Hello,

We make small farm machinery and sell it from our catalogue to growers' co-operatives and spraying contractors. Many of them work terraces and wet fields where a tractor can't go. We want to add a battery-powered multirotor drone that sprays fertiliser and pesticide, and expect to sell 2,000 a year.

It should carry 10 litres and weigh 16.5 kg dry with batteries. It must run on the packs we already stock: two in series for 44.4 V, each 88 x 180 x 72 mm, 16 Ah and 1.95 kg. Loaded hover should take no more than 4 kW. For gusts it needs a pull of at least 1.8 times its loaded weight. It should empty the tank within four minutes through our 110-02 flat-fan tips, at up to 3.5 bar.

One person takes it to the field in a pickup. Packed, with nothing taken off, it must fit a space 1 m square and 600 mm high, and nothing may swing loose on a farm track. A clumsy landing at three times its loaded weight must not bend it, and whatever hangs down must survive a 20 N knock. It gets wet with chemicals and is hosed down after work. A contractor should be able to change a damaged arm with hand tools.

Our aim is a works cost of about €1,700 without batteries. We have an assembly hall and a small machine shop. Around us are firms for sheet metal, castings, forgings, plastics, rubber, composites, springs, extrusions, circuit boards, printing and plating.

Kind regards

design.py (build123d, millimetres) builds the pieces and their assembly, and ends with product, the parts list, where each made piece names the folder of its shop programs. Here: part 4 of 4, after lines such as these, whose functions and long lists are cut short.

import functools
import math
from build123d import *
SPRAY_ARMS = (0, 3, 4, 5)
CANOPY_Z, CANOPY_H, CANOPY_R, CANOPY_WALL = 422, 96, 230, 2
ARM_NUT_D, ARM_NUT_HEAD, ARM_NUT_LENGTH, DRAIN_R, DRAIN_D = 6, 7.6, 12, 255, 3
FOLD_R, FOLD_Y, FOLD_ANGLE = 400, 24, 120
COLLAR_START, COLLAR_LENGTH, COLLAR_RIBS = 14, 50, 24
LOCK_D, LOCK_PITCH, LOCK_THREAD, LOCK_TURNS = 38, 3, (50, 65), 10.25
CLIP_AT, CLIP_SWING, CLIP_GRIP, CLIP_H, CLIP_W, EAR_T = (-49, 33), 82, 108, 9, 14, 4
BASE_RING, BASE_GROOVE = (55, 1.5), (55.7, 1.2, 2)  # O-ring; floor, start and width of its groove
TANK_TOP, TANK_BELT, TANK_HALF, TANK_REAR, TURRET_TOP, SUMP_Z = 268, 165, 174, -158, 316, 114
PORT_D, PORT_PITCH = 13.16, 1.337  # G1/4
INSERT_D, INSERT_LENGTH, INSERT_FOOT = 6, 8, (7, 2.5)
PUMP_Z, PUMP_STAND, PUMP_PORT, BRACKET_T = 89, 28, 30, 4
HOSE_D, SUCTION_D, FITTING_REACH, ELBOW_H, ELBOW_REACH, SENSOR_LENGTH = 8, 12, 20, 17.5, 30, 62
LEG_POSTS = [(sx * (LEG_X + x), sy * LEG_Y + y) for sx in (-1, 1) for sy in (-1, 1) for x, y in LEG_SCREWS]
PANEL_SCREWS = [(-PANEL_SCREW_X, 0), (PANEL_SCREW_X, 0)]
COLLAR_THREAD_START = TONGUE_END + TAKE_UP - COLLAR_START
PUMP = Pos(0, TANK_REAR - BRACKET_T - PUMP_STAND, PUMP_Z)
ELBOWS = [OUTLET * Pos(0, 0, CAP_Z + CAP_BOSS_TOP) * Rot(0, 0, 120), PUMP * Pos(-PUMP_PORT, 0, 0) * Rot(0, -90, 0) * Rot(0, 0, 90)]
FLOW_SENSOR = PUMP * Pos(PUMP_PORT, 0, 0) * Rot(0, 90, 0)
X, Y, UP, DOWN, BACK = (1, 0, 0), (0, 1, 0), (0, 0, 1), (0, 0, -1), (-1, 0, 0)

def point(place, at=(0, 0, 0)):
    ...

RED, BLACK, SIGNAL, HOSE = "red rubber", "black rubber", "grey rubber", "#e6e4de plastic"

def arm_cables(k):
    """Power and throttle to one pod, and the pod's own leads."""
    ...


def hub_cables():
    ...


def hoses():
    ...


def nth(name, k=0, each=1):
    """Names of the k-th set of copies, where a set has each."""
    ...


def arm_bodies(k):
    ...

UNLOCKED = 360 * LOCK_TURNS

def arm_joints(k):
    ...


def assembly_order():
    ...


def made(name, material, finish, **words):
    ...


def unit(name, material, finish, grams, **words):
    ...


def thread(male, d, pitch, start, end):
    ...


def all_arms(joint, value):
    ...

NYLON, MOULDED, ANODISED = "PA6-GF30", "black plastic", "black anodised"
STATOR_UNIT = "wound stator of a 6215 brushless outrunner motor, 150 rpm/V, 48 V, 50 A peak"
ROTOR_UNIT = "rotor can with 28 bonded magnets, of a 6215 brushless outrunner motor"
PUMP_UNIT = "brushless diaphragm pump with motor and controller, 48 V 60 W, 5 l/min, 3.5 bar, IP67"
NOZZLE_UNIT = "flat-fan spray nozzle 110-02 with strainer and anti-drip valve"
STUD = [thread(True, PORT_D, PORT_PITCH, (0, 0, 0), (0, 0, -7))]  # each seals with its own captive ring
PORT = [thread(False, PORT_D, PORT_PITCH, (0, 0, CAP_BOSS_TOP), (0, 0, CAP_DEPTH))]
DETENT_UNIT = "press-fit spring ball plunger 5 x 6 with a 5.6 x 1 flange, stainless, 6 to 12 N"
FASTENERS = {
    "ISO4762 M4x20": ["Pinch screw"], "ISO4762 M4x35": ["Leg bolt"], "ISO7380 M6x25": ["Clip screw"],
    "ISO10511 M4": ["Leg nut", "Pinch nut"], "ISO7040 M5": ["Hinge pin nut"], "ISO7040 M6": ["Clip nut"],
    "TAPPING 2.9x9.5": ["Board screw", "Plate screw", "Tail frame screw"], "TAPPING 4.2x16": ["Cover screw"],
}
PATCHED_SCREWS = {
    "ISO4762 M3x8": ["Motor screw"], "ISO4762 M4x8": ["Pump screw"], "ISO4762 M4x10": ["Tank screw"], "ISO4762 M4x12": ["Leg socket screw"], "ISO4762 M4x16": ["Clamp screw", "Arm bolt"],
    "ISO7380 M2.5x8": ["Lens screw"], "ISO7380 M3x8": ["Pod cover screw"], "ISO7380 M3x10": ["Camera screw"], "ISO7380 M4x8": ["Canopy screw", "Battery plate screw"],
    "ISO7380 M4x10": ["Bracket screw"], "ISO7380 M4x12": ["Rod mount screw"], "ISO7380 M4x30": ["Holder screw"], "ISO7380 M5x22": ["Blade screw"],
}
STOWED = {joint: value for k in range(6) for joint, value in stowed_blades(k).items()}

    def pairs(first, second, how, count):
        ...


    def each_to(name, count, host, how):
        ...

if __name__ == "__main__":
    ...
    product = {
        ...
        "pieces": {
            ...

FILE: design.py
            **made("Inner arm", "aluminium 6063-T6", ANODISED),
            **made("Root ring", "rubber EPDM", BLACK),
            **made("Arm bung", "rubber EPDM", BLACK),
            **made("Hinge root", NYLON, MOULDED),
            **made("Hinge tip", NYLON, MOULDED, threads=[thread(True, LOCK_D, LOCK_PITCH, (LOCK_THREAD[0], 0, 0), (LOCK_THREAD[1], 0, 0))]),
            **made("Lock collar", NYLON, MOULDED, threads=[thread(False, LOCK_D, LOCK_PITCH, (0, 0, COLLAR_THREAD_START), (0, 0, COLLAR_LENGTH))]),
            **made("Arm clip", NYLON, MOULDED),
            **made("Inner hanger", "rubber EPDM", BLACK),
            **made("Outer hanger", "rubber EPDM", BLACK),
            **made("Pod housing", "aluminium A380", "black paint"),
            **made("Pod cover", "aluminium 5052-H32", ANODISED),
            **made("Pod bung", "rubber EPDM", BLACK),
            **made("Pod gasket", "rubber EPDM", BLACK),
            **made("Lens gasket", "foam", BLACK),  # closed-cell EPDM
            **made("Lamp lens", "PC", "#2fd47a plastic"),
            **made("Lamp board", "FR4", "white plastic"),
            **made("Motor base", "aluminium 6061-T6", ANODISED),
            **made("Bearing spacer", "aluminium 6061-T6", "aluminium"),

            **made("Inner spacer", "aluminium 6061-T6", "aluminium"),
            **made("Motor bell", "aluminium 6061-T6", ANODISED),
            **made("Motor shaft", "stainless steel 420", "stainless steel"),
            **made("Blade holder", "aluminium 6061-T6", ANODISED),
            **made("Holder cap", "aluminium 6061-T6", ANODISED),
            **made("Blade CW", NYLON, "#4a4d57 plastic"),
            **made("Blade CCW", NYLON, "#4a4d57 plastic"),
            **made("Rod mount", NYLON, MOULDED),
            **made("Drop rod", "aluminium 6061-T6", ANODISED),
            **made("Leg socket", NYLON, MOULDED),
            **made("Leg", "aluminium 6061-T6", ANODISED),
            **made("Skid tee", NYLON, MOULDED),
            **made("Skid", "aluminium 6061-T6", ANODISED),
            **made("Skid cushion", "foam", BLACK),
            **made("Tank clamp", NYLON, MOULDED),
            **made("Tank", "HDPE", "white plastic"),
            **made("Filler cap", "HDPE", MOULDED, threads=PORT),
            **made("Outlet cap", "HDPE", MOULDED, threads=PORT),
            **made("Filler seal", "rubber FKM", BLACK),
            **made("Outlet seal", "rubber FKM", BLACK),
            **made("Battery plate", "aluminium 5052-H32", ANODISED),
            **made("Battery pad", "rubber EPDM", BLACK),
            **made("Pump bracket", "aluminium 5052-H32", ANODISED),
            **{name: {"bought": f"{size} stainless", "finish": "stainless steel"} for size, names in FASTENERS.items() for name in names},
            **{name: {"bought": f"{size} stainless with locking patch", "finish": "stainless steel"} for size, names in PATCHED_SCREWS.items() for name in names},
            "Canopy insert": {"bought": "INSERT M4x6"},
            "Leg insert": {"bought": "INSERT M4x8"},
            "Motor O-ring": {"bought": "ORING {}x{}".format(*BASE_RING)},
            **{name: {"bought": "BEARING 6900", "material": "stainless steel", "finish": "stainless steel"} for name in ("Bearing outer ring", "Bearing inner ring")},  # 2RS, C3: a lip seal on each side, and play for the tight seat
            "Outer arm": unit("carbon fibre tube 30 x 1.5 with an insulating outer ply of glass, cut to 240 and drilled", "carbon fibre", "#24242a plastic", 50),
            **{name: unit("closed-end blind rivet 4 x 9.5, dome, stainless, grip 3.2 to 4.8", "stainless steel", "stainless steel", 1.3, set=True) for name in ("Root rivet", "Tube rivet")},
            "Arm nut": unit("closed-end knurled blind rivet nut M4, countersunk, for a 6 mm hole", "stainless steel", "stainless steel", 1.8, set=True, threads=[thread(False, 4, 0.7, (0, 0, -3), (0, 0, 1 - ARM_NUT_LENGTH))]),
            "Detent body": unit(DETENT_UNIT, "stainless steel", "stainless steel", 0.4),
            "Detent ball": unit(DETENT_UNIT, "hardened stainless steel", "stainless steel", 0.26),
            "Hinge pin": unit("shoulder screw 6 x 40, M5, ISO 7379", "stainless steel", "stainless steel", 12.6, threads=[thread(True, 5, 0.8, (0, 0, 0), (0, 0, -9.5))]),
            "Circlip": unit("stainless shaft circlip DIN 471 10 x 1, groove 9.6 x 1.1", "stainless spring steel 301", "stainless steel", 0.43, flexible=True),
            "Wave spring": unit("stainless wave spring washer 12.6 x 10 x 0.2, free height 1.2, 15 N at a height of 0.8", "stainless spring steel 301", "stainless steel", 0.07, flexible=True),
            "Disc spring": unit("disc spring DIN 2093 A 14 x 7.2 x 0.8, free height 1.1, 780 N as fitted", "stainless spring steel 301", "stainless steel", 0.7, flexible=True),
            "Phase bush": unit("silicone single-wire seal for a 3.6 mm lead and a 6 mm hole", "silicone", BLACK, 0.1),
            "Rod pin": unit("stainless slotted spring pin 3 x 24", "stainless spring steel 301", "stainless steel", 0.8),
            "Holder spacer": unit("aluminium round spacer M4 x 12, plain, outside 8", "aluminium", ANODISED, 1.2),
            "Blade bush": unit("stainless round spacer M5 x 12, plain, outside 8", "stainless steel", "stainless steel", 2.7),
            # Two in series are squeezed 0.5 mm of their 1 mm: 65 to 160 N over 0.3 mm of scatter either way
            "Blade spring": unit("light disc spring 16 x 8.2 x 0.4, free height 0.9, 130 N as fitted", "stainless spring steel 301", "stainless steel", 0.47, flexible=True),
            "Blade shim": unit("stainless shim ring DIN 988 8 x 14 x 1", "stainless steel", "stainless steel", 0.8),
            "Blade washer": unit("ptfe washer M8, 8.4 x 18 x 1.5", "PTFE", MOULDED, 0.65),
            "Clinch nut": unit("closed-end self-clinching nut M4 for a 5.4 mm hole", "stainless steel", "stainless steel", 1.2, threads=[thread(False, 4, 0.7, (0, 0, -1.4), (0, 0, 6))]),
            **{name: unit("rubber membrane grommet for a 25 mm hole, 2 mm panel", "rubber", BLACK, 3) for name in ("Battery grommet", "Pump grommet")},
            "Tank insert": unit("blind brass moulded-in insert M4 x 8 with hexagon foot", "brass", "nickel", 1.5, threads=[thread(False, 4, 0.7, (0, 0, 0), (0, 0, 1.5 - INSERT_LENGTH))]),
            "Cap tether": unit("rubber retaining strap for a 90 mm tank cap", "rubber", BLACK, 5),
            "Stator": unit(STATOR_UNIT, "electrical steel", "dark grey paint", 150),
            "Windings": unit(STATOR_UNIT, "copper", "copper", 65),
            "Rotor can": unit(ROTOR_UNIT, "steel and aluminium", ANODISED, 58),
            "Magnet ring": unit(ROTOR_UNIT, "neodymium", "nickel", 48),
            "Speed controller": unit("potted field-oriented speed controller, 12 cells, 80 A, 5 V lamp output", "potted electronics", MOULDED, 55),
            "Flight controller": unit("flight controller with gyroscopes, accelerometers and barometer, 5 V 3 W", "cased electronics", "dark grey plastic", 56),
            "Receiver": unit("radio and video link, 5 V 2 W", "cased electronics", MOULDED, 16),
            "Regulator": unit("power regulator with voltage sensing, 60 V to 5 V 3 A and 12 V 2 A", "cased electronics", MOULDED, 42),
            "Satellite puck": unit("satellite receiver with compass, 5 V", "cased electronics", "white plastic", 38),
            "Status lamp": unit("status LED module, 5 V 0.5 W", "cased electronics", "white plastic", 10),
            "Camera": unit("camera with two LED lamps, 12 V 5 W", "cased electronics", MOULDED, 75, threads=[thread(False, 3, 0.5, (x, y, 0), (x, y, 8)) for x, y in PANEL_SCREWS]),
            "Canopy vent": unit("push-in membrane breather for a 20 mm hole", "rubber", BLACK, 4),
            "Tank vent": unit("one-way tank breather G1/4", "PP", MOULDED, 3, threads=STUD),
            "Pod socket": unit("XT60 board socket, 60 A", "nylon and brass", "yellow plastic", 3.5),
            "Pod plug": unit("XT60 cable plug, 60 A", "nylon and brass", "yellow plastic", 3.5),
            "Auxiliary socket": unit("XT30 board socket, 15 A", "nylon and brass", "yellow plastic", 1),
            "Auxiliary plug": unit("XT30 cable plug, 15 A", "nylon and brass", "yellow plastic", 1),
            "Pod fuse": unit("surface-mount board fuse, 60 A, 75 V DC", "nylon and copper", "white plastic", 1.5),
            "Main socket": unit("QS10 cable socket, 180 A steady, 400 A peak", "nylon and copper", "#e0a030 plastic", 28),
            "Battery plug": unit("QS10-S anti-spark cable plug, 180 A steady, 400 A peak", "nylon and copper", "#e0a030 plastic", 28),
            "Balance plug": unit("7-pole balance plug with guard", "nylon", "white plastic", 2),
            "Battery": unit("lithium polymer battery pack, 6 cells, 22.2 V 16 Ah 25C, with protection and thermistor", "lithium polymer", MOULDED, 1950),
            "Battery strap": unit("hook-and-loop strap 20 x 620", "fabric", BLACK, 14, flexible=True),
            "Pump": unit(PUMP_UNIT, "nylon and aluminium", MOULDED, 308, threads=[thread(False, PORT_D, PORT_PITCH, (side * PUMP_PORT, 0, 0), (side * (PUMP_PORT - 10), 0, 0)) for side in (-1, 1)]),
            "Pump rotor": unit(PUMP_UNIT, "steel", "steel", 80),
            "Flow sensor": unit("turbine flow sensor with G1/4 nipple and push-in fitting for 8 mm hose, 0.3 to 6 l/min, 5 V", "acetal", "#1c2438 plastic", 28, threads=STUD),
            "Hose elbow": unit("push-in elbow G1/4, 12 mm tube, acetal, 10 bar", "acetal", MOULDED, 14, threads=STUD),
            "Hose tee": unit("push-in tee, 8 mm tube, 10 bar", "acetal", MOULDED, 10),
            "Hose coupler": unit("push-in coupler, 8 mm tube, 10 bar", "acetal", MOULDED, 7),
            "Nozzle body": unit(NOZZLE_UNIT, "acetal", MOULDED, 32),
            "Nozzle cap": unit(NOZZLE_UNIT, "acetal", "#0f9468 plastic", 9),
        },
        "bodies": {"frame": [], **{name: copies for k in range(6) for name, copies in arm_bodies(k).items()}, "pump rotor": ["Pump rotor-1"]},
        "joins": [
            *each_to("Canopy insert", 6, "Hub-1", "press"),  # knurled and melted in
            *each_to("Leg insert", len(LEG_POSTS), "Hub-1", "press"),
            # The tank inserts are moulded in: the wall shuts each hexagon foot in on all sides
            *([copy, f"{host}-{k + 1}", "stake"] for k in range(6) for name, each, host in (("Arm nut", 3, "Inner arm"), ("Root rivet", 8, "Inner arm"), ("Tube rivet", 2, "Outer arm")) for copy in nth(name, k, each)),
            *each_to("Battery grommet", 2, "Lower cover-1", "snap"),
            *each_to("Pump grommet", 1, "Lower cover-1", "snap"),
            *each_to("Battery pad", 2, "Battery plate-1", "glue"),
            *each_to("Pod socket", 6, "Power board-1", "solder"),
            *each_to("Pod fuse", 6, "Power board-1", "solder"),
            *each_to("Auxiliary socket", 2, "Power board-1", "solder"),
            # Plugs hold by their sprung contacts and pull out by hand
            *pairs("Pod plug", "Pod socket", "press", 6),
            *pairs("Auxiliary plug", "Auxiliary socket", "press", 2),
            *pairs("Battery plug", "Main socket", "press", 2),
            *([nut, f"Pod cover-{k + 1}", "press"] for k in range(6) for nut in nth("Clinch nut", k, 2)),  # the sheet flows into knurl and groove
            *pairs("Root ring", "Inner arm", "press", 6),
            *pairs("Arm bung", "Inner arm", "press", 6),
            *pairs("Pod bung", "Pod housing", "press", 6),
            *pairs("Detent body", "Hinge tip", "press", 6),
            *pairs("Outer arm", "Hinge tip", "glue", 6),
            *pairs("Pod housing", "Outer arm", "clamp", 6),
            *pairs("Speed controller", "Pod cover", "glue", 6),
            *pairs("Lamp board", "Pod housing", "glue", 6),
            *pairs("Stator", "Motor base", "glue", 6),
            *pairs("Rotor can", "Motor bell", "glue", 6),
            *pairs("Magnet ring", "Rotor can", "glue", 6),
            *pairs("Motor shaft", "Motor bell", "press", 6),
            *pairs("Tank clamp", "Leg", "clamp", 4),
            *([copy, f"Motor base-{k + 1}", "press"] for k in range(6) for copy in nth("Bearing outer ring", k, 2) + nth("Phase bush", k, 3)),
            *([f"{part} hanger-{n}", f"{part} arm-{k + 1}", "press"] for n, k in enumerate(SPRAY_ARMS, 1) for part in ("Inner", "Outer")),
            *([pin, f"Drop rod-{k + 1}", "press"] for k in range(4) for pin in nth("Rod pin", k, 2)),
            *([cushion, f"Skid-{k + 1}", "press"] for k in range(2) for cushion in nth("Skid cushion", k, 2)),
            *([strap, battery, "tie"] for strap in nth("Battery strap", 0, 2) for battery in nth("Battery", 0, 2)),
            # The cased electronics sit on adhesive foam pads
            ["Flight controller-1", "Controller plate-1", "glue"], ["Receiver-1", "Controller plate-1", "glue"], ["Regulator-1", "Hub-1", "glue"], ["Satellite puck-1", "Hub-1", "glue"],
            ["Status lamp-1", "Canopy-1", "glue"], ["Tail window-1", "Tail frame-1", "glue"], ["Canopy vent-1", "Canopy-1", "snap"], ["Cover gasket-1", "Lower cover-1", "glue"],
            ["Filler seal-1", "Filler cap-1", "snap"], ["Outlet seal-1", "Outlet cap-1", "snap"],
        ],
        "joints": [*(joint for k in range(6) for joint in arm_joints(k)), {"name": "pump", "type": "hinge", "on": "frame", "moves": "pump rotor", "at": point(PUMP), "axis": UP}],
        "followers": [{"joint": f"detent {n}", "between": [f"Detent ball-{n}", f"Lock collar-{n}"], "toward": 1} for n in range(1, 7)],
        "stops": [{"joint": f"{joint} {n}", "at": angle, "between": [f"{piece}-{n}", f"Hinge root-{n}"]}
                  for n in range(1, 7) for joint, angle, piece in (("fold", 0, "Hinge tip"), ("fold", FOLD_ANGLE, "Hinge tip"), ("clip", CLIP_SWING, "Arm clip"))],
        # Direct drive: 150 rpm/V gives 0.064 N m an ampere, so 1.4 N m at 22 A and 3 N m at 47 A; 6200 rpm at most.
        "drives": [*({"joint": f"rotor {n}", "by": [f"Stator-{n}", f"Magnet ring-{n}"], "rated": 1.4, "peak": 3, "speed": 37200} for n in range(1, 7)),
                   {"joint": "pump", "by": ["Pump-1", "Pump rotor-1"], "rated": 0.13, "peak": 0.25, "speed": 21000}],
        "tools": [{"on": "Tank-1", "at": [0, 0, (TANK_TOP + SUMP_Z) / 2], "payload_kg": 10}],
        "balances": True,
        # 44.4 V: two packs in series through the power board, each on two 16 mm2 leads and a QS10 plug (180 A, 400 A peak); 90 A in loaded hover, 120 A at rated torque, 300 A peak.
        #   Each speed controller (80 A): a 60 A fuse, so that a short stops one rotor only, an XT60 plug and two 12 AWG wires in a braided sleeve, 15 A in hover, 50 A peak; three 12 AWG phase leads.
        #   Pump (controller inside, 2 A) and regulator (1 A): a 5 A fuse, an XT30 plug and two wires each.
        # 5 V 3 A from the regulator: flight controller, and through its leads receiver, satellite puck, status lamp and flow sensor.
        # 12 V 2 A from the regulator: camera, whose video goes to the receiver. 5 V 40 mA from each speed controller: its lamp board.
        # Flight controller: six throttle leads and one pump lead out; flow pulses, position and radio in. There are no brakes or encoders.
        # Stop: the radio disarms all drives; either battery plug breaks the supply.
        # Liquid: sump, suction hose, pump, flow sensor, tee, a riser and a tee on each side, four arm hoses, nozzles. Tees and couplers hang in the hoses that they grip.
        "cables": [*(run for k in range(6) for run in arm_cables(k)), *hub_cables(), *hoses()],
        "order": assembly_order(),
        "show": [
            {"move": {**STOWED, **all_arms("lock", UNLOCKED)}, "seconds": 0.8},
            {"move": all_arms("fold", FOLD_ANGLE), "seconds": 1},
            {"move": all_arms("fold", 0), "seconds": 1},
            {"move": {**{joint: 0 for joint in STOWED if joint.startswith("blade")}, **all_arms("lock", 0)}, "seconds": 0.8},
            {"light": True, "seconds": 0.2},
            {"move": {**all_arms("rotor", 2160), "pump": 1440}, "seconds": 3, "steady": True},
        ],
        "spec": {
            "grams": 16500,
            "volts": 44.4, "watts": 4000, "size": [None, None, CANOPY_Z + CANOPY_H],
            "loads": [{"on": "Motor bell-1", "newtons": 45, "way": UP}, {"on": "Tank-1", "newtons": 100, "way": DOWN}],  # one rotor's thrust in hover, and the liquid
            "flows": [{"of": "water", "in": [0, 0, TANK_BELT], "out": point(ELBOWS[0], (ELBOW_REACH - 6, 0, ELBOW_H)), "bore": 7},
                      {"of": "water", "bar": 3.5, "in": point(ELBOWS[1], (ELBOW_REACH - 6, 0, ELBOW_H)), "out": point(FLOW_SENSOR, (0, 0, SENSOR_LENGTH - 6)), "bore": 5}],
        },
    }
